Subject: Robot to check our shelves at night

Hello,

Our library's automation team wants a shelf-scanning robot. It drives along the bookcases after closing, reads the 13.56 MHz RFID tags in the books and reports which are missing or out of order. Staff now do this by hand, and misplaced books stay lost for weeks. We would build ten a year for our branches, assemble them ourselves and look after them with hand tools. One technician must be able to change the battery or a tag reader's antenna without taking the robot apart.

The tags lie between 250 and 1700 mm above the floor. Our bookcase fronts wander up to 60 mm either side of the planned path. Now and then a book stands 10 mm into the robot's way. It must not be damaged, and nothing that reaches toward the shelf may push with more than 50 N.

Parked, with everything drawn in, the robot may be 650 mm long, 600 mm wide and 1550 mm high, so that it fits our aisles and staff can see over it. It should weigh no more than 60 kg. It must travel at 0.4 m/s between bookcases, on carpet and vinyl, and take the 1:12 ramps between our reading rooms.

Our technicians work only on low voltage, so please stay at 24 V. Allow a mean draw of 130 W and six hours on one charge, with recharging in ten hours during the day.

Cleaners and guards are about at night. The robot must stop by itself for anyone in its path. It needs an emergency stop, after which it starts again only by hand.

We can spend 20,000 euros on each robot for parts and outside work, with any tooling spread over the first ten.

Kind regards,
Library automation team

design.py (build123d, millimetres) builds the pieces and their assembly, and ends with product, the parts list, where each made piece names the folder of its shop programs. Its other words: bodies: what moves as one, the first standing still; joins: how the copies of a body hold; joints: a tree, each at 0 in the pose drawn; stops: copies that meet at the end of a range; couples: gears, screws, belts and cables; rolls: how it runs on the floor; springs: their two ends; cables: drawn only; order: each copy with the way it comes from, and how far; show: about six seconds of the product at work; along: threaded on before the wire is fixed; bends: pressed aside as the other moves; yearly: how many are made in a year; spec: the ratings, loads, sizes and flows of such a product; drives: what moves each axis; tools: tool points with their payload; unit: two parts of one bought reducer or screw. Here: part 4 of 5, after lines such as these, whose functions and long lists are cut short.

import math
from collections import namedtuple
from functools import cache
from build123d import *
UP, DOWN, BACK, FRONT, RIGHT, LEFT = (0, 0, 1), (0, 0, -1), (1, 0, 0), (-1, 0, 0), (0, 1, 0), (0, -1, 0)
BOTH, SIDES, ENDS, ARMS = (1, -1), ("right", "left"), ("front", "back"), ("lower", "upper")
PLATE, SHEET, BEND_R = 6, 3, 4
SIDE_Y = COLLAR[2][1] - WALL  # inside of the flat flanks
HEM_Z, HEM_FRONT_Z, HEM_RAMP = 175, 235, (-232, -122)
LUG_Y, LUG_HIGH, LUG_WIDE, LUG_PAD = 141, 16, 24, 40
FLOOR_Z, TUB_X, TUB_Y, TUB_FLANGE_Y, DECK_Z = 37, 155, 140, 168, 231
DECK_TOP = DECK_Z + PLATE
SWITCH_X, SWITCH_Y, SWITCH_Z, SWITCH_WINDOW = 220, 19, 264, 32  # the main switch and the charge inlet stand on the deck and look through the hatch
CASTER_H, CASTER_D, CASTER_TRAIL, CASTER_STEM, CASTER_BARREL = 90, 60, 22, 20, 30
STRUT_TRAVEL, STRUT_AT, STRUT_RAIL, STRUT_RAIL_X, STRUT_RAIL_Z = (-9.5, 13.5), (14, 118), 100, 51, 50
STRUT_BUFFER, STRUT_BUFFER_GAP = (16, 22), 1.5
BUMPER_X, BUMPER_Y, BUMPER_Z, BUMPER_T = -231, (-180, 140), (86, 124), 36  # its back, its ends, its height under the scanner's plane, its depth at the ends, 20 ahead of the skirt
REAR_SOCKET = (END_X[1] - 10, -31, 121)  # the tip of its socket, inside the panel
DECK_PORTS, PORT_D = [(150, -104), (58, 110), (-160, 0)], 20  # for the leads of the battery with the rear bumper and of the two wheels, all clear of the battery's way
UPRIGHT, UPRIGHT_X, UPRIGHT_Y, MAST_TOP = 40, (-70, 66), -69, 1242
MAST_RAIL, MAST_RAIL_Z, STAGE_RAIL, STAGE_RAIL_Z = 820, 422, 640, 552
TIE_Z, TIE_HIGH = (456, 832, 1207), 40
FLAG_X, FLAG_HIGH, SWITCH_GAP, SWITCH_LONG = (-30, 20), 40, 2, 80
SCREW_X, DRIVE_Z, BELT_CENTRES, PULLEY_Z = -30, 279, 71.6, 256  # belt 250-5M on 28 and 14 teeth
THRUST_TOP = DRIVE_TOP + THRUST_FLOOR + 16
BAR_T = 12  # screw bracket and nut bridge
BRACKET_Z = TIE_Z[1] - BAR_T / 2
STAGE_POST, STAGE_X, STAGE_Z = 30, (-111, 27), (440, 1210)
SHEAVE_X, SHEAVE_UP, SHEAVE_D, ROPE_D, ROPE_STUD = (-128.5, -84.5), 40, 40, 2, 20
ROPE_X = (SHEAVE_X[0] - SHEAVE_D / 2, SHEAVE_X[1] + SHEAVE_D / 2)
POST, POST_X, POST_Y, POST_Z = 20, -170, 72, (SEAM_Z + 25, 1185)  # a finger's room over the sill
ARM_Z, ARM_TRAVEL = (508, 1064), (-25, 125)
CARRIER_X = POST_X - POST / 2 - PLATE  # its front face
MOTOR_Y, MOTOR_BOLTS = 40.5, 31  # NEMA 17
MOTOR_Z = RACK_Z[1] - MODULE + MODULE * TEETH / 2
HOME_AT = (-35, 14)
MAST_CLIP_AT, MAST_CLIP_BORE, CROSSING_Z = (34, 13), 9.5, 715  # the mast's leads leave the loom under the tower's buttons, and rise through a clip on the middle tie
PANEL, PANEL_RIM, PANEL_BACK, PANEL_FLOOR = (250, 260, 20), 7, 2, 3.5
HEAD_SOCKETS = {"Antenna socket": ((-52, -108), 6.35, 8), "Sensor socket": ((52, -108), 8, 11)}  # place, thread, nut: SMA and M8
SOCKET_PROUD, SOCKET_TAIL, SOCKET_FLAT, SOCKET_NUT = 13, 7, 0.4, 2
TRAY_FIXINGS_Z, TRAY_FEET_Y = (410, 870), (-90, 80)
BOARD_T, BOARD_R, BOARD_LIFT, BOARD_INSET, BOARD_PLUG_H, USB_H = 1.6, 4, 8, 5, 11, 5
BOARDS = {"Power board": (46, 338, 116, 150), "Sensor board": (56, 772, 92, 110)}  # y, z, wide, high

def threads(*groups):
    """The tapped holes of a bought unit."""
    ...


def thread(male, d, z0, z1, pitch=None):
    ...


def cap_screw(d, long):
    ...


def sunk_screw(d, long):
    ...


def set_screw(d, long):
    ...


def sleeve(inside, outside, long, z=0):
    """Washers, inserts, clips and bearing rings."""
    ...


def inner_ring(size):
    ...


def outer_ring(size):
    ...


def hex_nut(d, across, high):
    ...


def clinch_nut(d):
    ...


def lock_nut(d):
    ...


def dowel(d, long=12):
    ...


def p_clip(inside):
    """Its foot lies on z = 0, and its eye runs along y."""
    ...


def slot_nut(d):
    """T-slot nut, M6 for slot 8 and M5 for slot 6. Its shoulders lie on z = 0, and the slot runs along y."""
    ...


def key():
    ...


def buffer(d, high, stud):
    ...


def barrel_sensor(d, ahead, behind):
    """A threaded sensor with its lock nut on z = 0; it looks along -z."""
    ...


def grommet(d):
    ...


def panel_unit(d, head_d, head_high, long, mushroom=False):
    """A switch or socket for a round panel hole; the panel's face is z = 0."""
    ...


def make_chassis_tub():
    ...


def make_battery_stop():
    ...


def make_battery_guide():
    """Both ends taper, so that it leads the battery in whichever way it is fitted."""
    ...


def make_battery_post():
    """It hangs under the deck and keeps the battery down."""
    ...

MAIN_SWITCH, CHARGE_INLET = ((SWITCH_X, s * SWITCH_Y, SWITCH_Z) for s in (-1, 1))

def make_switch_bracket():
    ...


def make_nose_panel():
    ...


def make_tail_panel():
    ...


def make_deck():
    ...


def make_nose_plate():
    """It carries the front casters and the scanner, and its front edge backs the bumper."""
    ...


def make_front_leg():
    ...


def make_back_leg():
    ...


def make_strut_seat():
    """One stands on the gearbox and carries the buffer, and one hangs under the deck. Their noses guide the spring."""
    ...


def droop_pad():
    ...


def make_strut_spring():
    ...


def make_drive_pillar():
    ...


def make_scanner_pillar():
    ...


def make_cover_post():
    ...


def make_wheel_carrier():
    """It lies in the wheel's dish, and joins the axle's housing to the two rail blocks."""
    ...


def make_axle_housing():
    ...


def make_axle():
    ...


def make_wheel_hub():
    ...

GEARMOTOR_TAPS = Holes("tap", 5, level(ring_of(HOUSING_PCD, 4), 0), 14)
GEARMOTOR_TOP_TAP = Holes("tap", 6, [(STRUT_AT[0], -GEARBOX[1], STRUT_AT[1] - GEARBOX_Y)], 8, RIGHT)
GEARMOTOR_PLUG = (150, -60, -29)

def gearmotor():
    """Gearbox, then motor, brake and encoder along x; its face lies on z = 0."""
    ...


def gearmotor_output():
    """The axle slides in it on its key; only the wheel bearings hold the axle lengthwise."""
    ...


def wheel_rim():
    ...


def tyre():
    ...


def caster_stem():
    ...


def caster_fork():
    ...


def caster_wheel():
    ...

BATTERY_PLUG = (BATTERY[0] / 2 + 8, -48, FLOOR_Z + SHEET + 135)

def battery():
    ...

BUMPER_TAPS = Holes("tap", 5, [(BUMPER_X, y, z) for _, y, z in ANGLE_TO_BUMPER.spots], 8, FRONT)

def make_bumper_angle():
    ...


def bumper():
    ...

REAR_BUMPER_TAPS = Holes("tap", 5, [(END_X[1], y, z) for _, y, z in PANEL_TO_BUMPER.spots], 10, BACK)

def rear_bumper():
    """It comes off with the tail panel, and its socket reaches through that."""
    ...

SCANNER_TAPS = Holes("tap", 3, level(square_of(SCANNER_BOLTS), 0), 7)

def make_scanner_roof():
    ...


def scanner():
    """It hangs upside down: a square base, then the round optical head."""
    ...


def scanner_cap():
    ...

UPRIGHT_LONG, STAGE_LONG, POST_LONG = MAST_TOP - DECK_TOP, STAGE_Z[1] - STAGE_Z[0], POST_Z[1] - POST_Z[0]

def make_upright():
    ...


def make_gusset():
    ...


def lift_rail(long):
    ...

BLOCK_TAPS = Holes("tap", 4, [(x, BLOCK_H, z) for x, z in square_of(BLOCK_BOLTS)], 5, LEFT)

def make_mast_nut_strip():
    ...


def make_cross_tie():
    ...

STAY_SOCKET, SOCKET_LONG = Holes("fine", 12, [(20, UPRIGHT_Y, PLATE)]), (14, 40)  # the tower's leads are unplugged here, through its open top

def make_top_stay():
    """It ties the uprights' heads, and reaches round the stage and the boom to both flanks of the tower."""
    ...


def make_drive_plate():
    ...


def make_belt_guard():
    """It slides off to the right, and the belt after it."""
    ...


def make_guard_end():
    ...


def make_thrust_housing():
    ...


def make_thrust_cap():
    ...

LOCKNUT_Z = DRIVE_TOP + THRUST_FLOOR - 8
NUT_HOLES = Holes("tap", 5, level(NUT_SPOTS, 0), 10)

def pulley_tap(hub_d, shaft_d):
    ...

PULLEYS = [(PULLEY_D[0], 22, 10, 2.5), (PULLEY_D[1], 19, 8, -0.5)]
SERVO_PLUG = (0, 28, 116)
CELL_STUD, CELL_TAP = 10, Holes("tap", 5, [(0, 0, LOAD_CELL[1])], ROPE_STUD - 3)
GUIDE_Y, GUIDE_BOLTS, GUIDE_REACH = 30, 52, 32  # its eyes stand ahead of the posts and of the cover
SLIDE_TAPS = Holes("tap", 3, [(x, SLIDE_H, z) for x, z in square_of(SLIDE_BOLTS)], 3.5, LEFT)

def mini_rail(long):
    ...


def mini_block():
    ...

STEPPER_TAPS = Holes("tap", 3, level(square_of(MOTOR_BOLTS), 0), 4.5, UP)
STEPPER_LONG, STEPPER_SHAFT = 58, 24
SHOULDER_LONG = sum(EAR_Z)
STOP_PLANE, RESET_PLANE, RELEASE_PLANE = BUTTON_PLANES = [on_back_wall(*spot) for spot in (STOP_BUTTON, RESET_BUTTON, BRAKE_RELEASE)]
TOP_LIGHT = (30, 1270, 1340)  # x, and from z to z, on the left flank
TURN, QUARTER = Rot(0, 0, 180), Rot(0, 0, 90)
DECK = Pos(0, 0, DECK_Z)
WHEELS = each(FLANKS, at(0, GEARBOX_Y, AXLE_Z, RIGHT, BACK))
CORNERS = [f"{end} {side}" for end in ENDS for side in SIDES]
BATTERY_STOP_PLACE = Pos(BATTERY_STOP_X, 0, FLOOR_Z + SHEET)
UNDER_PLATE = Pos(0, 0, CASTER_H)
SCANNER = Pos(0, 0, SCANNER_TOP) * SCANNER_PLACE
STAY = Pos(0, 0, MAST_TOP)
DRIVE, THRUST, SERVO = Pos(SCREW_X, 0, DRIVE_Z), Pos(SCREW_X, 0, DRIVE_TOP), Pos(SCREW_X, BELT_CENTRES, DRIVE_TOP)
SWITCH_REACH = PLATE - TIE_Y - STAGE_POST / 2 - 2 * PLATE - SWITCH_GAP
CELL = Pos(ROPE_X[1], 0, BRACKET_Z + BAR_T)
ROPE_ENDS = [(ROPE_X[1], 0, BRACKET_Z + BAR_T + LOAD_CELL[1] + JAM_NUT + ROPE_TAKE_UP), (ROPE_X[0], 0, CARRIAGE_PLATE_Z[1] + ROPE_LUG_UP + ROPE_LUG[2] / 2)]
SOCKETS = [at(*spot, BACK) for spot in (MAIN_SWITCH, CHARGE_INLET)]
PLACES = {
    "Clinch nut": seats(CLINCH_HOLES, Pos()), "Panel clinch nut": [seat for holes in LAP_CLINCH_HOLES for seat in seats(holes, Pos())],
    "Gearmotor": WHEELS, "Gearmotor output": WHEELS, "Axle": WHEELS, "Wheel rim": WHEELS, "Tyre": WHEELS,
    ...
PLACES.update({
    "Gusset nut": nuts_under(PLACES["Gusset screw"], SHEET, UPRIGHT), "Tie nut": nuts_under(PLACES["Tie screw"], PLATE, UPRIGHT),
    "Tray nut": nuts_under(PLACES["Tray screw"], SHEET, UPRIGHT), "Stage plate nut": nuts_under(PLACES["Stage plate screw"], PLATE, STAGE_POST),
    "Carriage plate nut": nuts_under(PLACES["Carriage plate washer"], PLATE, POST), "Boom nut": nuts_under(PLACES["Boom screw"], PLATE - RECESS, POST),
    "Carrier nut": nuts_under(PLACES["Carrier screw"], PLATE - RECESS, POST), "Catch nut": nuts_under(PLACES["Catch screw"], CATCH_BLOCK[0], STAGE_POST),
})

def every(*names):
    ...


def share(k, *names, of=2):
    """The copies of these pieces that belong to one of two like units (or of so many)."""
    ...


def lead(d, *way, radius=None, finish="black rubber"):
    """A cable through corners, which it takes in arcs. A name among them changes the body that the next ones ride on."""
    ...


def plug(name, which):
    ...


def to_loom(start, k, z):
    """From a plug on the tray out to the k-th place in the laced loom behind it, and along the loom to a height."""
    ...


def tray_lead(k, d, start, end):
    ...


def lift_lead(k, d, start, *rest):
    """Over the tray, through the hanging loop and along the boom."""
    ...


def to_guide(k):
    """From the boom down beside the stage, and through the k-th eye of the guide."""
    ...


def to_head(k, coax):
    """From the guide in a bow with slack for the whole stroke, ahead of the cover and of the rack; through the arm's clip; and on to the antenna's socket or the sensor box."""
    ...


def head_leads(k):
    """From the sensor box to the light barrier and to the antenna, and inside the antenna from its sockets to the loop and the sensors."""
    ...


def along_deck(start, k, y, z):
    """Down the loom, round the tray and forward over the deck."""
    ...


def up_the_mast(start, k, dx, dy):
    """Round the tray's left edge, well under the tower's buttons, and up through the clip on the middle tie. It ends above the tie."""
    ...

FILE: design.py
def harness():
    power, sense = (lambda name: plug("Power board", name)), (lambda name: plug("Sensor board", name))
    motor_back = [(CARRIER_X + PLATE + STEPPER_LONG, MOTOR_Y, z + MOTOR_Z) for z in ARM_Z]
    wheel_plugs = [tuple((place * Pos(*GEARMOTOR_PLUG)).position) for place in WHEELS]
    servo_plug, switches = tuple((SERVO * Pos(*SERVO_PLUG)).position), [tuple((seat * Pos(0, 0, SWITCH_LONG - SWITCH_REACH)).position) for seat in PLACES["Lift switch"]]
    on_scanner = lambda x, z: tuple((SCANNER * Pos(x, 0, z)).position)
    switch, inlet = ((SWITCH_X - 30, y, z) for _, y, z in (MAIN_SWITCH, CHARGE_INLET))
    beside = lambda spot, dx=0, dy=0, dz=0: tuple(Vector(spot) + Vector(dx, dy, dz))
    battery_port, right_port, left_port = DECK_PORTS
    to_tower, to_light, to_top, to_cell = (up_the_mast(*way) for way in ((plug("Safety relay", 3), 2, 2, 0), (sense("top light"), 6, -3, 0),
                                                                         (sense("top"), 5, -1.5, -2.5), (plug("Lift driver", 4), 9, -1.5, 2.5)))
    socket_x, socket_y, _ = STAY_SOCKET.spots[0]
    socket = [(socket_x, socket_y, MAST_TOP + PLATE + z) for z in (-SOCKET_LONG[0], SOCKET_LONG[1])]
    under_stay, over_stay = TIE_Z[2] - 70, socket[1][2] + 24
    buttons = [tuple(plane.from_local_coords((0, 0, -deep)) - Vector(0, 11, 0)) for plane, deep in zip(BUTTON_PLANES, (40, 22, 22))]
    on_tray = [(6, power("contactor"), plug("First contactor", 0)), (6, plug("First contactor", 2), plug("Second contactor", 0)), (6, plug("Second contactor", 2), power("contactor")),
               (3, plug("Second contactor", 0), plug("Precharge relay", 1)), (3, plug("Precharge relay", 1), plug("Precharge resistor", 0)),
               (3, plug("Precharge resistor", 1), plug("Second contactor", 2)), (3, plug("Safety relay", 7), plug("Precharge relay", 0)),
               (3, plug("Safety relay", 9), plug("Wheel controller", 6)), (3, plug("Safety relay", 10), plug("Lift driver", 5)), (3, plug("Safety relay", 12), plug("Wheel controller", 5)),
               *[(2, sense(f"{arm} head"), plug("Safety relay", 11)) for arm in ARMS],
               (3, plug("Safety relay", 4), plug("Second contactor", 1)), (3, plug("Safety relay", 5), plug("Computer", 5)),
               (5, power("wheels"), plug("Wheel controller", 0)), (4, power("lift"), plug("Lift driver", 0)),
               (4, power("lower arm"), plug("Lower arm driver", 0)), (4, power("upper arm"), plug("Upper arm driver", 0)), (3, power("safety"), plug("Safety relay", 0)),
               (4, power("computer"), plug("Computer", 0)), (3, power("reader"), plug("RFID reader", 0)), (3, power("sensors"), sense("supply")),
               (3, plug("Safety relay", 1), plug("First contactor", 1)), (4, plug("Computer", 1), plug("RFID reader", 1)), (3, plug("Computer", 4), sense("usb")),
               (3, plug("Computer", 2), plug("Wheel controller", 4)), (3, plug("Wheel controller", 3), plug("Lift driver", 1)),
               (3, plug("Lift driver", 3), plug("Lower arm driver", 1)), (3, plug("Lower arm driver", 2), plug("Upper arm driver", 1))]
    return [
        lead(ROPE_D, (*ROPE_ENDS[0][:2], ROPE_ENDS[0][2] + 22), "stage", *[(x, 0, STAGE_Z[1] + SHEAVE_UP + SHEAVE_D / 2) for x in ROPE_X[::-1]],
             "carriage", (*ROPE_ENDS[1][:2], ROPE_ENDS[1][2] + 22), radius=SHEAVE_D / 2, finish="steel"),
        lead(6, BATTERY_PLUG, (battery_port[0], *BATTERY_PLUG[1:]), (*battery_port, BATTERY_PLUG[2]), (*battery_port, SWITCH_Z - 5), beside(switch, -40, 0, -5), beside(switch, dz=-5)),
        lead(6, beside(switch, dz=5), beside(switch, -26, 0, 5), beside(power("battery"), 26), power("battery")),
        lead(4, beside(inlet, dy=4), beside(inlet, -28, 4), beside(power("charge"), 40), power("charge")),
        lead(4, power("charge return"), beside(power("charge return"), 30), beside(switch, -30, 6, -5), beside(switch, 0, 6, -5)),
        lead(3, *to_loom(plug("Safety relay", 6), 13, SWITCH_Z), beside(inlet, dy=-4)),
        lead(3, *to_cell, (-40, -80, TIE_Z[1] + 60), (-40, -50, BRACKET_Z + BAR_T + 3), (-52, -16, BRACKET_Z + BAR_T + 3), tuple((CELL * Pos(3.5, -6.1, 5)).position)),
        *[tray_lead(k, *link) for k, link in enumerate(on_tray)],
        # each wheel's lead hangs free for 100 under the deck, and so follows its strut
        lead(6, *along_deck(plug("Wheel controller", 1), 12, 121, 274), (84, 121, 274), (*right_port, 274), (*right_port, 202), f"{SIDES[0]} strut", (*wheel_plugs[0][:2], 202), wheel_plugs[0]),
        lead(6, *along_deck(plug("Wheel controller", 2), 16, 126, 262), (left_port[0], 126, 262), (*left_port, 262), (*left_port, 202), f"{SIDES[1]} strut", (*wheel_plugs[1][:2], 202), wheel_plugs[1]),
        lead(6, *along_deck(plug("Lift driver", 2), 17, 125, servo_plug[2]), (SCREW_X, 125, servo_plug[2]), servo_plug),
        lead(4, *along_deck(power("scanner"), 18, 121, 250), (-140, 121, 250), (*on_scanner(-66, 0)[:2], 256), on_scanner(-66, -16), on_scanner(-30, -16)),
        lead(4, *along_deck(plug("Computer", 3), 19, 127, 250), (-136, 127, 250), (*on_scanner(-72, 0)[:2], 256), on_scanner(-72, -32), on_scanner(-30, -32)),
        lead(3, *along_deck(plug("Safety relay", 8), 14, 124, 254), (-138, 124, 254), (*on_scanner(-69, 0)[:2], 260), on_scanner(-69, -24), on_scanner(-30, -24)),
        lead(3, *along_deck(plug("Safety relay", 2), 15, 120, 250), (-170, 120, 246), (-206, 148, 250), (-206, 152, 108), (BUMPER_X - 8, 154, 108), (BUMPER_X - 8, BUMPER_Y[1], 108)),
        # beside the battery's lead through the deck, with slack to draw the tail panel back and unplug it
        lead(3, *to_loom(plug("Safety relay", 13), 8, 250), *[(battery_port[0] + 5.5, battery_port[1], z) for z in (250, REAR_SOCKET[2])],
             (battery_port[0] + 5.5, *REAR_SOCKET[1:]), REAR_SOCKET, radius=10),
        lead(5, *to_tower, (*to_tower[-1][:2], under_stay), (socket_x, socket_y, under_stay + 30), socket[0]),
        *[lead(d, socket[1], (socket_x, socket_y, over_stay + 3 * k), (104, -112 + 4 * k, over_stay + 3 * k), (146 - 5 * k, -104 + 4 * k, end[2] + 90), (end[0], -104 + 4 * k, end[2]), end)
          for k, (d, end) in enumerate(zip((4, 3, 3), buttons))],
        *[lead(3, *along_deck(sense(name), k, -128, end[2]), (end[0], -128, end[2]), end) for k, name, end in zip((1, 3), ("home", "bottom"), switches)],
        lead(3, *to_top, (*to_top[-1][:2], under_stay), (switches[2][0], -128, under_stay + 30), (switches[2][0], -128, switches[2][2]), switches[2]),
        lead(2, *to_light, (*to_light[-1][:2], under_stay), (socket_x - 3, socket_y, under_stay + 30), beside(socket[0], -3)),
        lead(2, socket[1], (socket_x, socket_y, over_stay), (socket_x, -110, over_stay), (TOP_LIGHT[0], -130, 1245), (TOP_LIGHT[0], 2 - SIDE_Y, 1245), (TOP_LIGHT[0], 2 - SIDE_Y, TOP_LIGHT[1])),
        lead(2, *along_deck(sense("skirt light"), 7, 125, 248), (-200, 125, 246), (-200, 0, 248), (-241, 0, 248), (-241, 0, 228), (-255.6, 0, 228), (-255.6, 0, HEM_FRONT_Z + 3), finish="white plastic"),
        lift_lead(0, 5, plug("Upper arm driver", 3), (-88, *motor_back[1][1:]), motor_back[1]),
        lift_lead(1, 3, plug("RFID reader", 3), *to_head(1, True)),
        lift_lead(2, 3, sense("upper head"), *to_head(1, False)),
        lift_lead(3, 5, plug("Lower arm driver", 3), *to_guide(2), (-166, GUIDE_Y, 720), (-150, MOTOR_Y, 680), (-96, MOTOR_Y, 640), (-96, *motor_back[0][1:]), motor_back[0]),
        lift_lead(4, 3, plug("RFID reader", 2), *to_head(0, True)),
        lift_lead(5, 3, sense("lower head"), *to_head(0, False)),
        *[lead(2.5, "carriage", (POST_X + 12, HOME_AT[0], z + HOME_AT[1]), (-146, HOME_AT[0], z + HOME_AT[1]), (-146, HOME_AT[0], z - 12), (-166, -18, z - 12), (-166, MOTOR_Y, z - 12),
               (-166, MOTOR_Y, z + MOTOR_Z - 21)) for z in ARM_Z],
        *head_leads(0), *head_leads(1),
    ]


# ======================================================================== parts list

AL, AL_SHEET, AL_PROFILE, STEEL = "aluminium 6061-T6", "aluminium 5052-H32", "aluminium 6063-T6", "steel C45"
BRIGHT, BLACK, RED, WHITE = "aluminium", "black anodised", "#7a1618 paint", "#f6f4ee plastic"
MADE = {  # material and finish
    (AL_SHEET, RED): ["Chassis tub", "Nose panel", "Tail panel"],
    (AL_SHEET, "black paint"): ["Bumper angle"],
    (AL_SHEET, BRIGHT): ["Gusset", "Switch bracket", "Electronics tray"],
    (AL, BLACK): ["Deck", "Nose plate", "Scanner roof", "Stage plate", "Nut bridge", "Crown", "Carriage plate", "Cable boom", "Arm carrier", "Arm bar"],
    (AL, BRIGHT): ["Front leg", "Back leg", "Drive pillar", "Scanner pillar", "Cover post", "Switch flag", "Axle housing", "Wheel hub", "Cross tie", "Top stay", "Drive plate", "Thrust housing", "Thrust cap",
                   "Screw bracket", "Sheave", "Sheave spacer", "Rope lug", "Head mount", "Head hub", "Battery stop", "Servo nut plate", "Catch block", "Wheel carrier", "Strut seat"],
    (AL_PROFILE, BRIGHT): ["Upright", "Carriage post"],
    (AL_PROFILE, BLACK): ["Stage post"],
    (STEEL, "steel"): ["Axle"],
    ("spring steel", "steel"): ["Strut spring"],
    (STEEL, "blackened steel"): ["Rack", "Pinion"],
    ("mild steel S235", "blackened steel"): ["Mast nut strip", "Stage nut strip"],
    ("stainless steel 304", "stainless steel"): ["Centring spring"],
    ("acetal (POM)", "#e8e8ea plastic"): ["Spider", "Battery guide", "Battery post"],
    ("ABS", "#4a7fd0 plastic"): ["Antenna tray"],
    ("ABS", "#d5d5dc plastic"): ["Antenna back"],
    ("ABS", WHITE): ["Right skirt", "Left skirt", "Right tower", "Left tower", "Hatch", "Cover lug", "Seam tab", "Right front lug", "Right back lug", "Left front lug", "Left back lug"],
    ("PETG", "black plastic"): ["Belt guard", "Guard end", "Boom comb", "Cable guide", "Loop comb", "Rope keeper"],
    ("FR4", "green plastic"): ["Power board", "Sensor board", "Antenna board"],
}
STANDARD = {
    "ISO10642 M3x10": ["Arm motor screw"],
    "ISO10642 M3x8": ["Scanner screw", "Arm block screw", "Strut block screw"],
    "ISO10642 M4x12": ["Flag screw"],
    "ISO10642 M4x16": ["Spider screw, thread lock"],
    "ISO10642 M5x10": ["Boom screw", "Carrier screw"],
    "ISO10642 M5x16": ["Post screw"],
    "ISO4026 M3x4": ["Pinion set screw, thread lock"],
    "ISO4026 M4x6": ["Pulley set screw, thread lock"],
    "ISO4026 M6x20": ["Strut stud"],
    "ISO4762 M3x6": ["Board screw"],
    "ISO4762 M3x8": ["Arm rail screw", "Strut rail screw", "Unit screw", "Barrier screw"],
    "ISO4762 M3x10": ["Loop comb screw"],
    "ISO4762 M4x10": ["Stage block screw", "Carriage block screw", "Guard screw", "Clip screw", "Mast clip screw", "Comb screw"],
    "ISO4762 M4x16": ["Stage rail screw", "Rope lug screw", "Mount screw", "Servo screw"],
    "ISO4762 M4x20": ["Mast rail screw"],
    "ISO4762 M4x30": ["Thrust cap screw"],
    "ISO4762 M4x35": ["Box screw"],
    "ISO4762 M4x6": ["Stop screw"],
    "ISO4762 M4x8": ["Panel screw"],
    "ISO4762 M5x10": ["Angle screw", "Bumper screw", "Rear bumper screw", "Switch bracket screw"],
    "ISO4762 M5x12": ["Hub screw, thread lock", "Wheel screw, thread lock", "Roof screw", "Deck screw", "Skirt screw", "Hatch screw", "Carriage plate screw", "Battery guide screw"],
    "ISO4762 M5x16": ["Battery stop screw", "Battery post screw", "Scanner pillar screw", "Drive pillar screw", "Drive plate screw", "Bracket screw"],
    "ISO4762 M5x20": ["Ball nut screw"],
    "ISO4762 M5x25": ["Tower screw"],
    "ISO4762 M5x35": ["Housing screw"],
    "ISO4762 M6x10": ["Gusset foot screw", "Tray foot screw"],
    "ISO4762 M6x12": ["Gusset screw", "Stage plate screw", "Tray screw"],
    "ISO4762 M6x16": ["Tie screw", "Strut screw"],
    "ISO4762 M6x30": ["Sheave screw, thread lock"],
    "ISO4762 M6x35": ["Catch screw"],
    "ISO4762 M8x25": ["Leg screw, thread lock", "Upright screw", "Stay screw", "Bridge screw", "Crown screw"],
    "ISO7380 M3x12": ["Rack screw"],
    "ISO7089 M5": ["Carriage plate washer"],
    "ISO4032 M5": ["Jam nut"],
    "ISO7040 M5": ["Rope nut"],
    "ISO7040 M10": ["Caster nut"],
    "CLINCH M4": ["Panel clinch nut"],
    "CLINCH M5": ["Clinch nut"],
    "INSERT M5x8": ["Lug insert", "Hatch insert"],
    "ISO2338 3x20": ["Vane"],
    "ISO2338 4x12": ["Mount pin"],
    "ISO2338 5x12": ["Upright pin"],
    "BEARING 6002": ["Wheel bearing inner", "Wheel bearing outer"],
    "BEARING 6000": ["Top bearing inner", "Top bearing outer"],
    "BEARING 626": ["Sheave bearing inner", "Sheave bearing outer"],
}


def bought(name, material, finish, grams, tapped=None):
    return {"bought": name, "material": material, "finish": finish, "grams": grams, **({"threads": tapped} if tapped else {})}


def socket_and_nut(name, kind, finish, pitch, grams):
    d = HEAD_SOCKETS[name][1]
    return {name: bought(kind, "brass", finish, grams[0], thread(True, d, PANEL_BACK, PANEL_BACK + SOCKET_PROUD, pitch)),
            f"{name} nut": bought(kind, "brass", finish, grams[1], thread(False, d, 0, SOCKET_NUT, pitch))}


GEARMOTOR = "bevel-planetary DC gear motor 24 V 80 W, 30:1, hollow shaft 12, with power-off brake and encoder"
CASTER, WHEEL = "swivel caster 60, 40 kg, stem M10 x 20 with locking patch", "drive wheel 195 x 45, aluminium rim with bonded tyre"
LASER = "laser scanner 12 V 8 W, 270 degrees, 25 m, with safety-rated protective-field outputs"
GUIDEWAY, MINIATURE_GUIDE = "profile rail guide HGR15 with HGH15CA blocks", "miniature rail guide MGN12 with MGN12H blocks"
BALL_SCREW, THRUST_BEARING = "ball screw 16 x 10 with flanged nut, DIN 69051-5, flange tapped M5", "angular contact ball bearing 7001-2RS"
LIFT_SERVO = "servo motor 24 V 100 W, 0.32 N m, 3000 rpm, with power-off brake and encoder"
STOP_PIN = "stop pin 8 x 12, steel with a bonded rubber sleeve, stud M5"
ARM_STEPPER = "closed-loop stepper motor NEMA 17, 24 V 1.5 A, 0.35 N m, with encoder"
SLOT_8_NUT, SLOT_6_NUT = (bought(f"spring-ball T-slot nut M{d}, slot {size}", "steel", "zinc steel", grams, thread(False, d, -thick, 1.3)) for d, size, thick, grams in ((6, 8, 4, 5), (5, 6, 3, 2)))
PANEL_NUT = bought("panel nut M22 x 1.5", "PA6", "black plastic", 2, thread(False, 22, 0, 5, 1.5))
PANEL_THREAD = thread(True, 22, 0, -16, 1.5)
BOUGHT = {
    "Gearmotor": bought(GEARMOTOR, "aluminium", "dark grey paint", 2200, threads(GEARMOTOR_TAPS, GEARMOTOR_TOP_TAP)),
    "Gearmotor output": bought(GEARMOTOR, "steel", "steel", 100),
    "Axle key": bought("parallel key DIN 6885 A 4 x 4 x 20", "steel", "steel", 2.4),
    "Hub washer": bought("shaft end washer 5.5 x 18 x 3", "steel", "zinc steel", 5),
    "Strut rail": bought(MINIATURE_GUIDE, "steel", "steel", 65), "Strut block": bought(MINIATURE_GUIDE, "steel", "steel", 54, threads(SLIDE_TAPS)),
    "Strut buffer": bought("dense cellular polyurethane buffer 16 x 22, 700 N at half its height, stud M6", "foam", "black rubber", 5, thread(True, 6, 0, -5.5)),
    "Catch buffer": bought("rubber buffer 15 x 10, stud M6", "rubber", "black rubber", 5, thread(True, 6, 0, -5.5)),
    "Droop pad": bought("rubber foot 20 x 20 x 12, self-adhesive", "rubber", "black rubber", 6),
    "Wheel rim": bought(WHEEL, "aluminium", BRIGHT, 480), "Tyre": bought(WHEEL, "rubber", "black rubber", 420),
    "Battery": bought("LiFePO4 battery 25.6 V 40 Ah, 40 A, with protection board, fuse, thermistor and a keyed socket", "ABS", "black plastic", 9000),
    "Caster stem": bought(CASTER, "steel", "zinc steel", 100, thread(True, 10, 0, CASTER_STEM)), "Caster fork": bought(CASTER, "steel", "zinc steel", 140), "Caster wheel": bought(CASTER, "rubber", "dark grey rubber", 75),
    "Bumper": bought("safety bumper 320 x 38, bowed foam 69 deep, two-channel contact strip on an aluminium back", "rubber", "black rubber", 350, threads(BUMPER_TAPS)),
    "Rear bumper": bought("safety bumper 420 x 38, bowed foam 84 deep, two-channel contact strip on an aluminium back with a keyed M8 socket", "rubber", "black rubber", 600, threads(REAR_BUMPER_TAPS)),
    "Laser scanner": bought(LASER, "aluminium", "black plastic", 195, threads(SCANNER_TAPS)), "Laser scanner cap": bought(LASER, "PC", "#e2601c plastic", 15),
    **dict.fromkeys(["Back grommet", "Front grommet"], bought("grommet for a 20 hole", "rubber", "black rubber", 2)),
    "Main switch": bought("circuit breaker switch 32 V 20 A, 22 mm panel mount", "PA6", "black plastic", 35, PANEL_THREAD),
    "Charge inlet": bought("charge socket 29 V 10 A, keyed, with a pilot contact, 22 mm panel mount", "PA6", "black plastic", 30, PANEL_THREAD),
    "Stop button": bought("emergency stop button 24 V 2 A, two break contacts, 22 mm", "PA6", "red plastic", 60, PANEL_THREAD),
    "Reset button": bought("push button 24 V 2 A, one make contact, 22 mm", "PA6", "blue plastic", 25, PANEL_THREAD),
    "Brake release": bought("key switch 24 V 2 A, spring return, one make and one positively opening break contact, 22 mm panel mount", "PA6", "black plastic", 35, PANEL_THREAD),
    "Socket nut": PANEL_NUT, "Button nut": PANEL_NUT,
    "Tower socket": bought("M12 bulkhead socket with its plug, 12 poles, keyed, 30 V 1.5 A", "brass", "nickel", 30, thread(True, 12, -SOCKET_LONG[0], 0, 1)),
    "Load cell": bought("in-line load cell 500 N, M5, 24 V 15 mA, with a switching output", "stainless steel", "stainless steel", 45, thread(True, 5, 0, -CELL_STUD) + threads(CELL_TAP)),
    "Keeper screw": bought("socket screw ISO 4762 M4 x 16, with a nylon locking patch", "steel", "blackened steel", 2.1, thread(True, 4, 0, -16)),
    "Lead clip": bought("P-clip 6.4, for M4", "PA6", "black plastic", 0.6), "Mast clip": bought("P-clip 9.5, for M4", "PA6", "black plastic", 0.8),
    **dict.fromkeys(["Gusset nut", "Tie nut", "Tray nut", "Stage plate nut", "Catch nut"], SLOT_8_NUT),
    **dict.fromkeys(["Carriage plate nut", "Boom nut", "Carrier nut"], SLOT_6_NUT),
    "Mast rail": bought(GUIDEWAY, "steel", "steel", 1190), "Stage rail": bought(GUIDEWAY, "steel", "steel", 930),
    **dict.fromkeys(["Stage block", "Carriage block"], bought(GUIDEWAY, "steel", "steel", 180, threads(BLOCK_TAPS))),
    "Lift switch": bought("inductive proximity switch M12 x 80, 24 V 10 mA, 4 mm range on all metals", "brass", "nickel", 40, thread(True, 12, -20, 0, 1)),
    "Arm home switch": bought("inductive proximity switch M8, 24 V 10 mA, 2 mm range", "brass", "nickel", 12, thread(True, 8, -10, 0, 1)),
    "Ultrasonic sensor": bought("miniature ultrasonic distance sensor, 24 V 20 mA, 0 to 10 V out, 20 to 200 mm, with a sync line", "PC", "black plastic", 5),
    "Edge sensor": bought("miniature ultrasonic proximity switch, 24 V 20 mA, opens under 120 mm, with a sync line", "PC", "black plastic", 5),
    "Light barrier": bought("miniature fork light barrier, slot 6, 24 V 15 mA, closed when dark, with an M8 plug", "PC", "black plastic", 4),
    "Sensor box": bought("passive sensor distribution box, four keyed M8 sockets, 30 V 1.5 A", "PA6", "black plastic", 40),
    "Box spacer": bought("round spacer 4.3 x 7 x 14", "aluminium", BRIGHT, 0.9),
    **socket_and_nut("Antenna socket", "SMA bulkhead jack 50 ohm, 1/4-36, with its nut and a 120 mm pigtail to U.FL", "brass", 0.706, (4, 0.4)),
    **socket_and_nut("Sensor socket", "M8 bulkhead socket with its nut, 6 poles, keyed, 30 V 1.5 A", "nickel", 1, (6, 0.9)),
    "Thrust bearing inner": bought(THRUST_BEARING, "steel", "steel", 7), "Thrust bearing outer": bought(THRUST_BEARING, "steel", "steel", 14),
    "Ball screw": bought(BALL_SCREW, "steel", "steel", 800, thread(True, 12, LOCKNUT_Z - 3, LOCKNUT_Z + 8, 1)), "Ball nut": bought(BALL_SCREW, "steel", "steel", 230, threads(NUT_HOLES)),
    "Locknut": bought("self-locking bearing nut M12 x 1", "steel", "blackened steel", 9, thread(False, 12, 0, 8, 1)),
    "Circlip": bought("circlip DIN 471 10 x 1", "spring steel", "blackened steel", 0.4),
    "Lift servo": bought(LIFT_SERVO, "aluminium", "black paint", 700), "Lift servo shaft": bought(LIFT_SERVO, "steel", "steel", 30),
    "Screw pulley": bought("timing pulley HTD 5M, 28 teeth, two flanges, bore 10", "aluminium", BRIGHT, 58, threads(pulley_tap(*PULLEYS[0][1:3]))),
    "Servo pulley": bought("timing pulley HTD 5M, 14 teeth, no flanges, bore 8", "aluminium", BRIGHT, 16, threads(pulley_tap(*PULLEYS[1][1:3]))),
    "Lift belt": bought("timing belt HTD 250-5M-9", "rubber", "black rubber", 9),
    "Lift buffer": bought("soft cellular polyurethane buffer 20 x 30, 80 N at half its height, stud M6", "foam", "black rubber", 6, thread(True, 6, 0, -5.5)),
    "Stop pin": bought(STOP_PIN, "steel", "steel", 3.3, thread(True, 5, 0, -5.5)), "Stop pin sleeve": bought(STOP_PIN, "rubber", "black rubber", 0.3),
    "Rope terminal": bought("swaged stud terminal M5 for 2 mm wire rope", "stainless steel", "stainless steel", 6, thread(True, 5, 0, -ROPE_STUD)),
    "Arm rail": bought(MINIATURE_GUIDE, "steel", "steel", 160), "Arm block": bought(MINIATURE_GUIDE, "steel", "steel", 54, threads(SLIDE_TAPS)),
    "Arm motor": bought(ARM_STEPPER, "aluminium", "black paint", 370, threads(STEPPER_TAPS)), "Arm motor shaft": bought(ARM_STEPPER, "steel", "steel", 8),
    "Swivel bush": bought("flanged plain bush 6 x 8 x 9", "acetal (POM)", "dark grey plastic", 0.4),
    "Swivel screw": bought("shoulder screw ISO 7379 6 x 30, M5, with locking patch", "steel", "steel", 10, thread(True, 5, -SHOULDER_LONG, -SHOULDER_LONG - 9.5)),
    "Spider tip screw": bought("nylon pan head screw M4 x 20", "PA6", "white plastic", 0.4, thread(True, 4, 0, -20)),
    "Antenna back screw": bought("nylon pan head screw M4 x 10", "PA6", "white plastic", 0.3, thread(True, 4, 0, -10)),
    "Board spacer": bought("spacer M3 x 8, male and female", "brass", "brass", 1.5, thread(True, 3, 0, -SHEET) + thread(False, 3, BOARD_LIFT, BOARD_LIFT - 6)),
    "Locating pin": bought("locating pin 5 with collar, stud M5", "stainless steel", "stainless steel", 15, thread(True, 5, -6, -LUG_HIGH - 9)),
    "Wheel controller": bought("two-channel motor controller 24 V, 2 x 15 A, with encoder inputs, brake outputs, a release input and two-channel safe torque off", "aluminium", "black paint", 350),
    "Lift driver": bought("servo driver 24 V, 15 A peak, with brake output, torque monitoring and two-channel safe torque off", "aluminium", "black paint", 280),
    "Arm driver": bought("closed-loop stepper driver 24 V 3 A", "aluminium", "black paint", 130),
    "Contactor": bought("contactor 48 V 50 A, coil 24 V 2 W, with a mirror contact", "PA6", "dark grey plastic", 150),
    "Precharge relay": bought("force-guided relay 30 V 6 A, coil 24 V 0.5 W, one make and one break contact, in its socket", "PA6", "dark grey plastic", 45),
    "Precharge resistor": bought("resistor 10 ohm 25 W in an aluminium case", "aluminium", BRIGHT, 20),
    "Safety relay": bought("configurable safety relay 24 V 3 W, two channels, 16 inputs and 8 outputs, monitored and automatic reset, feedback and delays", "PA6", "yellow plastic", 200),
    "Computer": bought("embedded computer 12 V 25 W, passively cooled, with wireless network", "aluminium", "dark grey paint", 650),
    "RFID reader": bought("RFID reader 13.56 MHz, two antenna ports, 24 V 12 W", "aluminium", BRIGHT, 350),
    "Skirt light": bought("LED strip 12 V 2.5 W in a silicone sleeve, self-adhesive", "silicone", "#dfe4ff plastic", 8),
    "Top light": bought("LED strip 12 V 0.7 W in a silicone sleeve, self-adhesive", "silicone", "#dfe4ff plastic", 2),
}

HEAD_SOCKET_NUTS = [f"{name} nut" for name in HEAD_SOCKETS]
BODIES = {
    "frame": ["Chassis tub-1"],
    **{f"{side} wheel": share(k, "Gearmotor output", "Axle", "Axle key", "Wheel bearing inner", "Wheel hub", "Hub washer", "Hub screw, thread lock", "Wheel rim", "Tyre", "Wheel screw, thread lock")
       for k, side in enumerate(SIDES)},
    **{f"{side} strut": share(k, "Gearmotor", "Axle housing", "Wheel bearing outer", "Housing screw", "Wheel carrier", "Strut block", "Strut block screw", "Strut stud", "Strut buffer")
                        + [f"Strut seat-{k + 1}"] for k, side in enumerate(SIDES)},
    **{f"{corner} caster": [fork] for corner, fork in zip(CORNERS, every("Caster fork"))},
    **{f"{corner} caster wheel": [wheel] for corner, wheel in zip(CORNERS, every("Caster wheel"))},
    "lift screw": every("Ball screw", "Thrust bearing inner", "Locknut", "Screw pulley", "Top bearing inner", "Circlip") + share(0, "Pulley set screw, thread lock"),
    "lift rotor": every("Lift servo shaft", "Servo pulley") + share(1, "Pulley set screw, thread lock"),
    "stage": every("Nut bridge", "Ball nut", "Ball nut screw", "Stage post", "Bridge screw", "Stage plate", "Stage plate nut", "Stage plate screw", "Stage block", "Stage block screw",
                   "Switch flag", "Flag screw", "Rope keeper", "Keeper screw",
                   "Stage rail", "Stage nut strip", "Stage rail screw", "Catch block", "Catch screw", "Catch nut", "Crown", "Crown screw", "Sheave bearing inner", "Sheave spacer", "Sheave screw, thread lock",
                   "Catch buffer"),
    **{f"{end} sheave": share(k, "Sheave", "Sheave bearing outer") for k, end in enumerate(ENDS)},
    "carriage": every("Carriage post", "Carriage plate", "Carriage plate nut", "Carriage plate washer", "Carriage plate screw", "Carriage block", "Carriage block screw", "Rope lug", "Rope lug screw",
                      "Cable boom", "Boom nut", "Boom screw", "Boom comb", "Cable guide", "Comb screw", "Arm carrier", "Carrier nut", "Carrier screw", "Arm block", "Arm block screw",
                      "Arm motor", "Arm motor screw", "Stop screw", "Arm home switch") + ["Rope terminal-2", "Rope nut-1"],
    **{f"{arm} pinion": share(k, "Arm motor shaft", "Pinion", "Pinion set screw, thread lock") for k, arm in enumerate(ARMS)},
    **{f"{arm} arm": share(k, "Arm bar", "Arm rail", "Arm rail screw", "Rack", "Rack screw", "Stop pin", "Stop pin sleeve", "Head mount", "Mount screw", "Mount pin", "Swivel bush", "Centring spring",
                           "Lead clip", "Clip screw", "Light barrier", "Barrier screw", "Sensor box", "Box spacer", "Box screw")
       for k, arm in enumerate(ARMS)},
    **{f"{arm} head": share(k, "Head hub", "Swivel screw", "Spider", "Spider screw, thread lock", "Ultrasonic sensor", "Antenna tray", "Antenna board", "Antenna back", "Spider tip screw",
                            "Antenna back screw", "Vane", "Edge sensor", *HEAD_SOCKETS, *HEAD_SOCKET_NUTS) for k, arm in enumerate(ARMS)},
}


def joint(name, kind, on, spot, axis, limits=None, moves=None, **more):
    return {"name": name, "type": kind, "on": on, "moves": moves or name, "at": list(spot), "axis": list(axis), **({"range": list(limits)} if limits else {}), **more}


def joined(kind, copies, hosts):
    """Each copy with its host; the hosts share the copies evenly."""
    return [[copy, hosts[k * len(hosts) // len(copies)], kind] for k, copy in enumerate(copies)]


# ======================================================================== order of assembly

def put(copies, way=None, travel=40, **more):
    return {"put": [copies] if isinstance(copies, str) else copies, **({"from": list(way), "travel": travel} if way else {}), **more}


def group(name, steps, way, travel):
    return [{"group": name, "steps": steps}, put(f"@{name}", way, travel)]


def driven(copies, travel=35):
    """Screws, and the like, come in along their own axes."""
    ways = {}
    for copy in copies:
        name, number = copy.rsplit("-", 1)
        ways.setdefault(tuple(round(v, 3) + 0 for v in PLACES[name][int(number) - 1].z_axis.direction), []).append(copy)
    return [put(copies, way, travel) for way, copies in ways.items()]


def wheel_steps(k):
    own, out, back = (lambda *names: share(k, *names)), (RIGHT, LEFT)[k], (LEFT, RIGHT)[k]
    bearings = list(zip(own("Wheel bearing inner"), own("Wheel bearing outer")))
    return [put(own("Strut rail"), out), *driven(own("Strut rail screw")), put(own("Strut block"), UP, 80), put(own("Droop pad"), UP, 200),
            put(own("Gearmotor", "Gearmotor output"), path=[[10 * v for v in back], [0, 0, 220]]),
            *group(f"{SIDES[k]} axle", [put(own("Axle")), put(list(bearings[0]), back, 50), put(list(bearings[1]), out, 50), *driven(own("Axle key"), 10), put(own("Axle housing"), out, 70)], out, 80),
            put(own("Wheel carrier"), out), *driven(own("Housing screw", "Strut block screw"), 45), put(own("Wheel hub"), out), put(own("Hub washer"), out), *driven(own("Hub screw, thread lock")),
            put(own("Wheel rim", "Tyre"), out, 60), *driven(own("Wheel screw, thread lock"))]


def strut_steps(k):
    """The deck compresses the spring as it is screwed down."""
    own = lambda *names: share(k, *names)
    return [*driven(own("Strut stud")), put(f"Strut seat-{k + 1}", UP), *driven(own("Strut buffer")), put(own("Strut spring"), UP, 80)]


# The back rail is the datum. The front one hangs by its end screws until the stage, run along it, has drawn it parallel.
LATE_RAIL_SCREWS = share(0, "Mast rail screw")[2:-1]


def upright_steps(k):
    own = lambda *names: share(k, *names)
    return [put(own("Upright pin"), UP, 15),
            *group(f"{ENDS[k]} upright", [put(own("Upright")), put(own("Mast nut strip"), UP, MAST_RAIL + 30), put(own("Mast rail"), RIGHT),
                                          *driven([copy for copy in own("Mast rail screw") if copy not in LATE_RAIL_SCREWS]), put(own("Gusset nut"), DOWN, 160)], UP, 40),
            *driven(own("Upright screw")), put(own("Gusset"), FRONT, 20), *driven(own("Gusset screw", "Gusset foot screw"), 20)]


def tie_steps(k, *steps):
    return [put(share(k, "Tie nut", of=3), UP, MAST_TOP - TIE_Z[k] + 30), *steps, *driven(share(k, "Tie screw", of=3))]


def blocks_on_plate(k, name, way):
    return [put(share(k, f"{name} plate")), put(share(k, f"{name} block"), way), *driven(share(k, f"{name} block screw"))]


def stage_plate_steps(k):
    return [*blocks_on_plate(k, "Stage", LEFT), put(share(k, "Switch flag"), LEFT), *driven(share(k, "Flag screw"))]


def arm_steps(k):
    own = lambda *names: share(k, *names)
    carrier = [put(own("Arm carrier")), put(own("Arm block")[:1], FRONT), put(own("Arm block")[1:], FRONT), *driven(own("Arm block screw")), put(own("Arm motor", "Arm motor shaft"), BACK),
               *driven(own("Arm motor screw", "Stop screw", "Arm home switch"))]
    left_stop, right_stop = zip(own("Stop pin"), own("Stop pin sleeve"))
    bar = [put(own("Arm bar")), put(own("Arm rail"), BACK), *driven(own("Arm rail screw")), put(own("Rack"), BACK), *driven(own("Rack screw")), put(list(right_stop), BACK), put(own("Mount pin"), FRONT),
           *group(f"{ARMS[k]} mount", [put(own("Head mount")), *driven(own("Swivel bush", "Lead clip")), *driven(own("Clip screw")), put(own("Light barrier"), UP),
                                       *driven(own("Barrier screw"))], FRONT, 40), *driven(own("Mount screw"))]
    return [*group(f"{ARMS[k]} carrier", carrier, FRONT, 80), *driven(own("Carrier screw")), *group(f"{ARMS[k]} bar", bar, RIGHT, 260), put(list(left_stop), BACK, 15),
            put(own("Pinion"), FRONT), *driven(own("Pinion set screw, thread lock"), 10)]


def head_steps(k):
    own = lambda *names: share(k, *names)
    back = [put(own("Antenna back")), put(own(*HEAD_SOCKETS), RIGHT), put(own(*HEAD_SOCKET_NUTS), LEFT)]
    edges = [put(copy, path=[[4 * v for v in place.z_axis.direction], [0, -40, 0]]) for copy, place in zip(every("Edge sensor"), PLACES["Edge sensor"]) if copy in own("Edge sensor")]
    antenna = [put(own("Antenna tray")), *edges, put(own("Antenna board", "Ultrasonic sensor"), LEFT), *group(f"{ARMS[k]} back", back, LEFT, 40), *driven(own("Antenna back screw"))]
    return [*driven(own("Box spacer"), 20), put(own("Sensor box"), (DOWN, UP)[k], 20), *driven(own("Box screw"), 40), put(own("Centring spring"), RIGHT),
            *group(f"{ARMS[k]} hub", [put(own("Head hub")), put(own("Vane"), LEFT)], RIGHT, 60), *driven(own("Swivel screw"), 45),
            put(own("Spider"), RIGHT), *driven(own("Spider screw, thread lock")),
            *group(f"{ARMS[k]} antenna", antenna, RIGHT, 40), *driven(own("Spider tip screw"), 20)]


def skirt_steps(k):
    side, inward = SIDES[k].capitalize(), (LEFT, RIGHT)[k]
    lugs = [step for end, way, insert in zip(ENDS, (BACK, FRONT), share(k, "Lug insert"))
            for step in group(f"{SIDES[k]} {end} lug", [put(f"{side} {end} lug-1"), put(insert, DOWN)], way, 40)]
    return [*group(f"{SIDES[k]} skirt", [put(f"{side} skirt-1"), *lugs, put(f"Cover lug-{k + 1}", inward)], (RIGHT, LEFT)[k], 260),
            put(share(k, "Skirt screw"), DOWN, 200), *driven(share(k, "Locating pin"))]

def assembly_order():
    lift_drive = [put("Drive plate-1"), put("Thrust housing-1", UP), *[put(share(k, "Thrust bearing inner", "Thrust bearing outer"), UP) for k in (0, 1)], put("Thrust cap-1", UP),
                  *driven(every("Thrust cap screw")), put(every("Ball screw", "Ball nut"), UP, 70), put("Locknut-1", DOWN),
                  put("Screw pulley-1", DOWN), *driven(share(0, "Pulley set screw, thread lock"), 15)]
    motor = [put(every("Lift servo", "Lift servo shaft")), put("Servo pulley-1", DOWN), *driven(share(1, "Pulley set screw, thread lock"), 15)]
    mast = [put("Deck-1"), put(every("Back grommet", "Front grommet"), UP, 20), *upright_steps(1), *upright_steps(0), *tie_steps(0, put("Cross tie-1", LEFT)),
            *driven(every("Lift switch")[:2], 80), put(every("Drive pillar", "Cover post"), UP), *driven(every("Drive pillar screw", "Post screw")), put("Guard end-1", UP, 50), *driven(["Guard screw-2"]),
            put(every("Front leg", "Back leg", "Battery post") + share(1, "Strut seat"), DOWN), *driven(every("Leg screw, thread lock")[:4] + every("Battery post screw", "Strut screw")),
            *group("lift drive", lift_drive, UP, 60), *driven(every("Drive plate screw")),
            put("Lift belt-1", in_place="wound"),  # it is hung loosely on the screw's pulley
            put("Servo nut plate-1", RIGHT, 70), *group("servo", motor, UP, 50),
            *driven(every("Servo screw"), 140), put("Belt guard-1", RIGHT, 140), *driven(["Guard screw-1"])]
    nose = [put("Nose plate-1"), put("Bumper angle-1", UP), *driven(every("Angle screw")), put("Bumper-1", FRONT), *driven(every("Bumper screw")),
            put(every("Scanner pillar"), UP), *driven(every("Scanner pillar screw")),
            *group("scanner", [put(every("Laser scanner", "Laser scanner cap")), put("Scanner roof-1", UP), *driven(every("Scanner screw"))], UP, 100), *driven(every("Roof screw")),
            *[put(share(k, "Caster stem", "Caster fork", "Caster wheel", of=4), DOWN) for k in (0, 1)], *driven(every("Caster nut"))]
    switches = [put("Switch bracket-1"), put(every("Main switch", "Charge inlet"), BACK), put(every("Socket nut"), FRONT)]
    front_post, back_post = ([put(share(k, "Stage post")), put(share(k, "Stage plate nut", of=4), UP, 770)] for k in (0, 1))
    stage = [*front_post, *group("lower stage plate", stage_plate_steps(0), LEFT, 40), *group("back post", back_post, RIGHT, 40), *driven(share(0, "Stage plate screw")),
             put(every("Catch nut"), UP, 740), put("Catch block-1", FRONT), *driven(every("Catch screw", "Catch buffer"), 45), put("Stage nut strip-1", UP, 680), put("Stage rail-1", FRONT), *driven(every("Stage rail screw"))]
    bracket = [put("Screw bracket-1"), put("Cross tie-2", LEFT), *driven(every("Bracket screw", "Lift buffer", "Mast clip")), *driven(every("Mast clip screw")),
               put("Load cell-1", UP), *group("rope end", [put("Rope terminal-1"), put("Jam nut-1", DOWN)], UP, 20)]
    lug = [put("Rope lug-1"), *driven(["Rope terminal-2", "Rope nut-1"])]
    plates = [[*blocks_on_plate(k, "Carriage", BACK), *extra] for k, extra in enumerate(([], [*group("rope lug", lug, BACK, 40), *driven(every("Rope lug screw")),
                                                                                            put("Cable guide-1", FRONT), *driven(share(1, "Comb screw"))]))]
    posts = [[put(share(k, "Carriage post")), *[put(nut, UP, POST_LONG + 20) for nut in sorted(
        (copy for name in ("Carriage plate nut", "Carrier nut", "Boom nut") for copy, place in zip(every(name), PLACES[name]) if place.position.Y * BOTH[k] > 0),
        key=lambda copy: PLACES[copy.rsplit("-", 1)[0]][int(copy.rsplit("-", 1)[1]) - 1].position.Z)]] for k in (0, 1)]
    carriage = [*posts[0], *group("lower carriage plate", plates[0], BACK, 40), *group("left post", posts[1], FRONT, 40), *group("upper carriage plate", plates[1], BACK, 40),
                *driven(every("Carriage plate washer")), *driven(every("Carriage plate screw")), put("Cable boom-1", RIGHT), *driven(every("Boom screw")), put("Boom comb-1", RIGHT), *driven(share(0, "Comb screw"))]
    sheaves = [step for k in (0, 1) for step in (
        *group(f"{ENDS[k]} sheave", [put(share(k, "Sheave")), put(share(k, "Sheave bearing inner", "Sheave bearing outer"), RIGHT), put(share(k, "Sheave spacer")[:1], LEFT),
                                     put(share(k, "Sheave spacer")[1:], RIGHT)], UP, 50), *driven(share(k, "Sheave screw, thread lock")))]
    tower = [put("Right tower-1"), put("Left tower-1", LEFT, 60), put(every("Seam tab"), FRONT), put(["Cover lug-3", "Cover lug-5"], LEFT), put(["Cover lug-4", "Cover lug-6", "Top light-1"], RIGHT),
             put(every("Stop button", "Reset button", "Brake release"), STOP_PLANE.z_dir, 60), put(every("Button nut"), -STOP_PLANE.z_dir, 60)]
    return [
        put("Chassis tub-1"), *driven(every("Clinch nut", "Panel clinch nut"), 10), put(every("Battery guide"), UP, 200), *driven(every("Battery guide screw"), 20),
        *wheel_steps(0), *wheel_steps(1), *strut_steps(0), *strut_steps(1),
        *group("mast", mast, UP, 160), *driven(every("Deck screw")), put("Nose panel-1", FRONT, 90), *driven(share(0, "Panel screw"), 10),
        *[put(share(k, "Caster stem", "Caster fork", "Caster wheel", of=4), DOWN) for k in (2, 3)], *group("nose", nose, DOWN, 160), *driven(every("Leg screw, thread lock")[4:]),
        put("Nut bridge-1", UP, 420), *driven(every("Ball nut screw")), *group("stage", stage, UP, 840), *driven(LATE_RAIL_SCREWS),
        *[put(screw, path=[[0, 0, -35], [-200 * s, 0, 0]]) for screw, s in zip(every("Bridge screw"), BOTH)],
        *tie_steps(1, *group("bracket", bracket, UP, 480)), put(every("Top bearing inner", "Top bearing outer"), UP), put("Circlip-1", UP, 10),
        put(share(1, "Stage plate nut"), UP, 380), *group("upper stage plate", stage_plate_steps(1), UP, 400), *driven(share(1, "Stage plate screw")),
        *tie_steps(2, put("Cross tie-3", LEFT)), *driven(["Lift switch-3"], 80), *[put(nut, UP, MAST_TOP - z + 20) for nut, z in zip(every("Tray nut"), TRAY_FIXINGS_Z)],
        *group("carriage", carriage, UP, 740), put("Crown-1", UP), *driven(every("Crown screw"), 70),
        *sheaves, put("Rope keeper-1", UP), *driven(every("Keeper screw")), put("Top stay-1", UP, 80), *driven(every("Stay screw", "Tower socket")),
        *arm_steps(0), *arm_steps(1),
        {"group": "tray", "steps": [put("Electronics tray-1"), put("Loop comb-1", FRONT), *driven(every("Loop comb screw"), 15)]}, put("@tray", path=[[0, 0, 10], [220, 0, 0]]),
        *driven(every("Tray screw", "Tray foot screw")),
        put(every("Wheel controller", "Lift driver", "Contactor", "Precharge relay", "Precharge resistor", "Safety relay", "Computer", "RFID reader", "Arm driver"), BACK), *driven(every("Unit screw", "Board spacer")),
        put(every(*BOARDS), BACK), *driven(every("Board screw")), *group("switches", switches, BACK, 60), *driven(every("Switch bracket screw")),
        *skirt_steps(0), *skirt_steps(1), put("Skirt light-1", FRONT), *group("tower", tower, UP, 820), *driven(every("Tower screw")), *head_steps(0), *head_steps(1),
        put("Battery-1", BACK, 360), put("Battery stop-1", BACK, 120), put(every("Battery stop screw"), path=[[0, 0, 18], [120, 0, 0]]),
        *group("hatch", [put("Hatch-1"), put(every("Hatch insert"), DOWN)], BACK, 60), put(every("Hatch screw"), DOWN, 200),
        *group("tail", [put("Tail panel-1"), put("Rear bumper-1", BACK), *driven(every("Rear bumper screw"))], BACK, 100), *driven(share(1, "Panel screw"), 10),
    ]


# ======================================================================== assembly

if __name__ == "__main__":
    assembly = Compound(children=[
        Pos() * make_chassis_tub(),  # Chassis tub-1
        *[place * clinch_nut(5) for place in PLACES["Clinch nut"]],  # Clinch nut
        *[place * clinch_nut(4) for place in PLACES["Panel clinch nut"]],  # Panel clinch nut
        *[place * gearmotor() for place in PLACES["Gearmotor"]],  # Gearmotor
        *[place * gearmotor_output() for place in PLACES["Gearmotor output"]],  # Gearmotor output
        *[place * make_axle() for place in PLACES["Axle"]],  # Axle
        *[place * make_axle_housing() for place in PLACES["Axle housing"]],  # Axle housing
        *[place * inner_ring("6002") for place in PLACES["Wheel bearing inner"]],  # Wheel bearing inner
        *[place * outer_ring("6002") for place in PLACES["Wheel bearing outer"]],  # Wheel bearing outer
        *[place * key() for place in PLACES["Axle key"]],  # Axle key
        *[place * make_wheel_carrier() for place in PLACES["Wheel carrier"]],  # Wheel carrier
        *[place * cap_screw(5, 35) for place in PLACES["Housing screw"]],  # Housing screw
        *[place * mini_rail(STRUT_RAIL) for place in PLACES["Strut rail"]],  # Strut rail
        *[place * cap_screw(3, 8) for place in PLACES["Strut rail screw"]],  # Strut rail screw
        *[place * mini_block() for place in PLACES["Strut block"]],  # Strut block
        *[place * sunk_screw(3, 8) for place in PLACES["Strut block screw"]],  # Strut block screw
        *[place * make_wheel_hub() for place in PLACES["Wheel hub"]],  # Wheel hub
        *[place * sleeve(5.5, 18, SHEET) for place in PLACES["Hub washer"]],  # Hub washer
        *[place * cap_screw(5, 12) for place in PLACES["Hub screw, thread lock"]],  # Hub screw, thread lock
        *[place * wheel_rim() for place in PLACES["Wheel rim"]],  # Wheel rim
        *[place * tyre() for place in PLACES["Tyre"]],  # Tyre
        *[place * cap_screw(5, 12) for place in PLACES["Wheel screw, thread lock"]],  # Wheel screw, thread lock
        Pos(0, 0, FLOOR_Z + SHEET) * battery(),  # Battery-1
        *[place * make_battery_guide() for place in PLACES["Battery guide"]],  # Battery guide
        *[place * cap_screw(5, 12) for place in PLACES["Battery guide screw"]],  # Battery guide screw
        *[place * make_battery_post() for place in PLACES["Battery post"]],  # Battery post
        *[place * cap_screw(5, 16) for place in PLACES["Battery post screw"]],  # Battery post screw
        BATTERY_STOP_PLACE * make_battery_stop(),  # Battery stop-1
        *[place * cap_screw(5, 16) for place in PLACES["Battery stop screw"]],  # Battery stop screw
        UNDER_PLATE * make_nose_plate(),  # Nose plate-1
        *[place * caster_stem() for place in PLACES["Caster stem"]],  # Caster stem
        *[place * caster_fork() for place in PLACES["Caster fork"]],  # Caster fork
        *[place * caster_wheel() for place in PLACES["Caster wheel"]],  # Caster wheel
        *[place * lock_nut(10) for place in PLACES["Caster nut"]],  # Caster nut
        *[place * make_front_leg() for place in PLACES["Front leg"]],  # Front leg
        *[place * make_back_leg() for place in PLACES["Back leg"]],  # Back leg
        *[place * make_strut_seat() for place in PLACES["Strut seat"]],  # Strut seat
        *[place * set_screw(6, 20) for place in PLACES["Strut stud"]],  # Strut stud
        *[place * buffer(*STRUT_BUFFER, 6) for place in PLACES["Strut buffer"]],  # Strut buffer
        *[place * droop_pad() for place in PLACES["Droop pad"]],  # Droop pad
        *[place * make_strut_spring() for place in PLACES["Strut spring"]],  # Strut spring
        *[place * cap_screw(6, 16) for place in PLACES["Strut screw"]],  # Strut screw
        *[place * cap_screw(8, 25) for place in PLACES["Leg screw, thread lock"]],  # Leg screw, thread lock
        Pos() * make_bumper_angle(),  # Bumper angle-1
        Pos() * bumper(),  # Bumper-1
        *[place * cap_screw(5, 10) for place in PLACES["Angle screw"]],  # Angle screw
        *[place * cap_screw(5, 10) for place in PLACES["Bumper screw"]],  # Bumper screw
        Pos() * rear_bumper(),  # Rear bumper-1
        *[place * cap_screw(5, 10) for place in PLACES["Rear bumper screw"]],  # Rear bumper screw
        *[place * make_scanner_pillar() for place in PLACES["Scanner pillar"]],  # Scanner pillar
        *[place * cap_screw(5, 16) for place in PLACES["Scanner pillar screw"]],  # Scanner pillar screw
        SCANNER * make_scanner_roof(),  # Scanner roof-1
        *[place * cap_screw(5, 12) for place in PLACES["Roof screw"]],  # Roof screw
        SCANNER * scanner(),  # Laser scanner-1
        SCANNER * scanner_cap(),  # Laser scanner cap-1
        *[place * sunk_screw(3, 8) for place in PLACES["Scanner screw"]],  # Scanner screw
        DECK * make_deck(),  # Deck-1
        *[place * cap_screw(5, 12) for place in PLACES["Deck screw"]],  # Deck screw
        *[place * grommet(PORT_D) for place in PLACES["Back grommet"]],  # Back grommet
        DECK * Pos(*DECK_PORTS[2]) * grommet(PORT_D),  # Front grommet-1
        TURN * make_nose_panel(),  # Nose panel-1
        Pos() * make_tail_panel(),  # Tail panel-1
        *[place * cap_screw(4, 8) for place in PLACES["Panel screw"]],  # Panel screw
        SOCKETS[0] * panel_unit(22, 20, 12, 30),  # Main switch-1
        SOCKETS[1] * panel_unit(22, 24, 6, 30),  # Charge inlet-1
        Pos() * make_switch_bracket(),  # Switch bracket-1
        *[place * cap_screw(5, 10) for place in PLACES["Switch bracket screw"]],  # Switch bracket screw
        *[place * hex_nut(22, 26, 5) for place in PLACES["Socket nut"]],  # Socket nut
        *[place * make_upright() for place in PLACES["Upright"]],  # Upright
        *[place * cap_screw(8, 25) for place in PLACES["Upright screw"]],  # Upright screw
        *[place * dowel(5) for place in PLACES["Upright pin"]],  # Upright pin
        *[place * make_gusset() for place in PLACES["Gusset"]],  # Gusset
        *[place * slot_nut(6) for place in PLACES["Gusset nut"]],  # Gusset nut
        *[place * cap_screw(6, 12) for place in PLACES["Gusset screw"]],  # Gusset screw
        *[place * cap_screw(6, 10) for place in PLACES["Gusset foot screw"]],  # Gusset foot screw
        *[place * lift_rail(MAST_RAIL) for place in PLACES["Mast rail"]],  # Mast rail
        *[place * make_mast_nut_strip() for place in PLACES["Mast nut strip"]],  # Mast nut strip
        *[place * cap_screw(4, 20) for place in PLACES["Mast rail screw"]],  # Mast rail screw
        *[place * make_cross_tie() for place in PLACES["Cross tie"]],  # Cross tie
        *[place * slot_nut(6) for place in PLACES["Tie nut"]],  # Tie nut
        *[place * cap_screw(6, 16) for place in PLACES["Tie screw"]],  # Tie screw
        *[place * p_clip(MAST_CLIP_BORE) for place in PLACES["Mast clip"]],  # Mast clip
        *[place * cap_screw(4, 10) for place in PLACES["Mast clip screw"]],  # Mast clip screw
        *[place * barrel_sensor(12, SWITCH_REACH, SWITCH_LONG - SWITCH_REACH) for place in PLACES["Lift switch"]],  # Lift switch
        STAY * make_top_stay(),  # Top stay-1
        *[place * cap_screw(8, 25) for place in PLACES["Stay screw"]],  # Stay screw
        *[place * barrel_sensor(12, *SOCKET_LONG) for place in PLACES["Tower socket"]],  # Tower socket
        *[place * make_drive_pillar() for place in PLACES["Drive pillar"]],  # Drive pillar
        *[place * make_cover_post() for place in PLACES["Cover post"]],  # Cover post
        *[place * sunk_screw(5, 16) for place in PLACES["Post screw"]],  # Post screw
        *[place * cap_screw(5, 16) for place in PLACES["Drive pillar screw"]],  # Drive pillar screw
        Pos(0, 0, DECK_TOP) * make_belt_guard(),  # Belt guard-1
        Pos(0, 0, DECK_TOP) * make_guard_end(),  # Guard end-1
        *[place * cap_screw(4, 10) for place in PLACES["Guard screw"]],  # Guard screw
        DRIVE * make_drive_plate(),  # Drive plate-1
        *[place * cap_screw(5, 16) for place in PLACES["Drive plate screw"]],  # Drive plate screw
        THRUST * make_thrust_housing(),  # Thrust housing-1
        *[place * inner_ring("7001") for place in PLACES["Thrust bearing inner"]],  # Thrust bearing inner
        *[place * outer_ring("7001") for place in PLACES["Thrust bearing outer"]],  # Thrust bearing outer
        Pos(SCREW_X, 0, THRUST_TOP) * make_thrust_cap(),  # Thrust cap-1
        *[place * cap_screw(4, 30) for place in PLACES["Thrust cap screw"]],  # Thrust cap screw
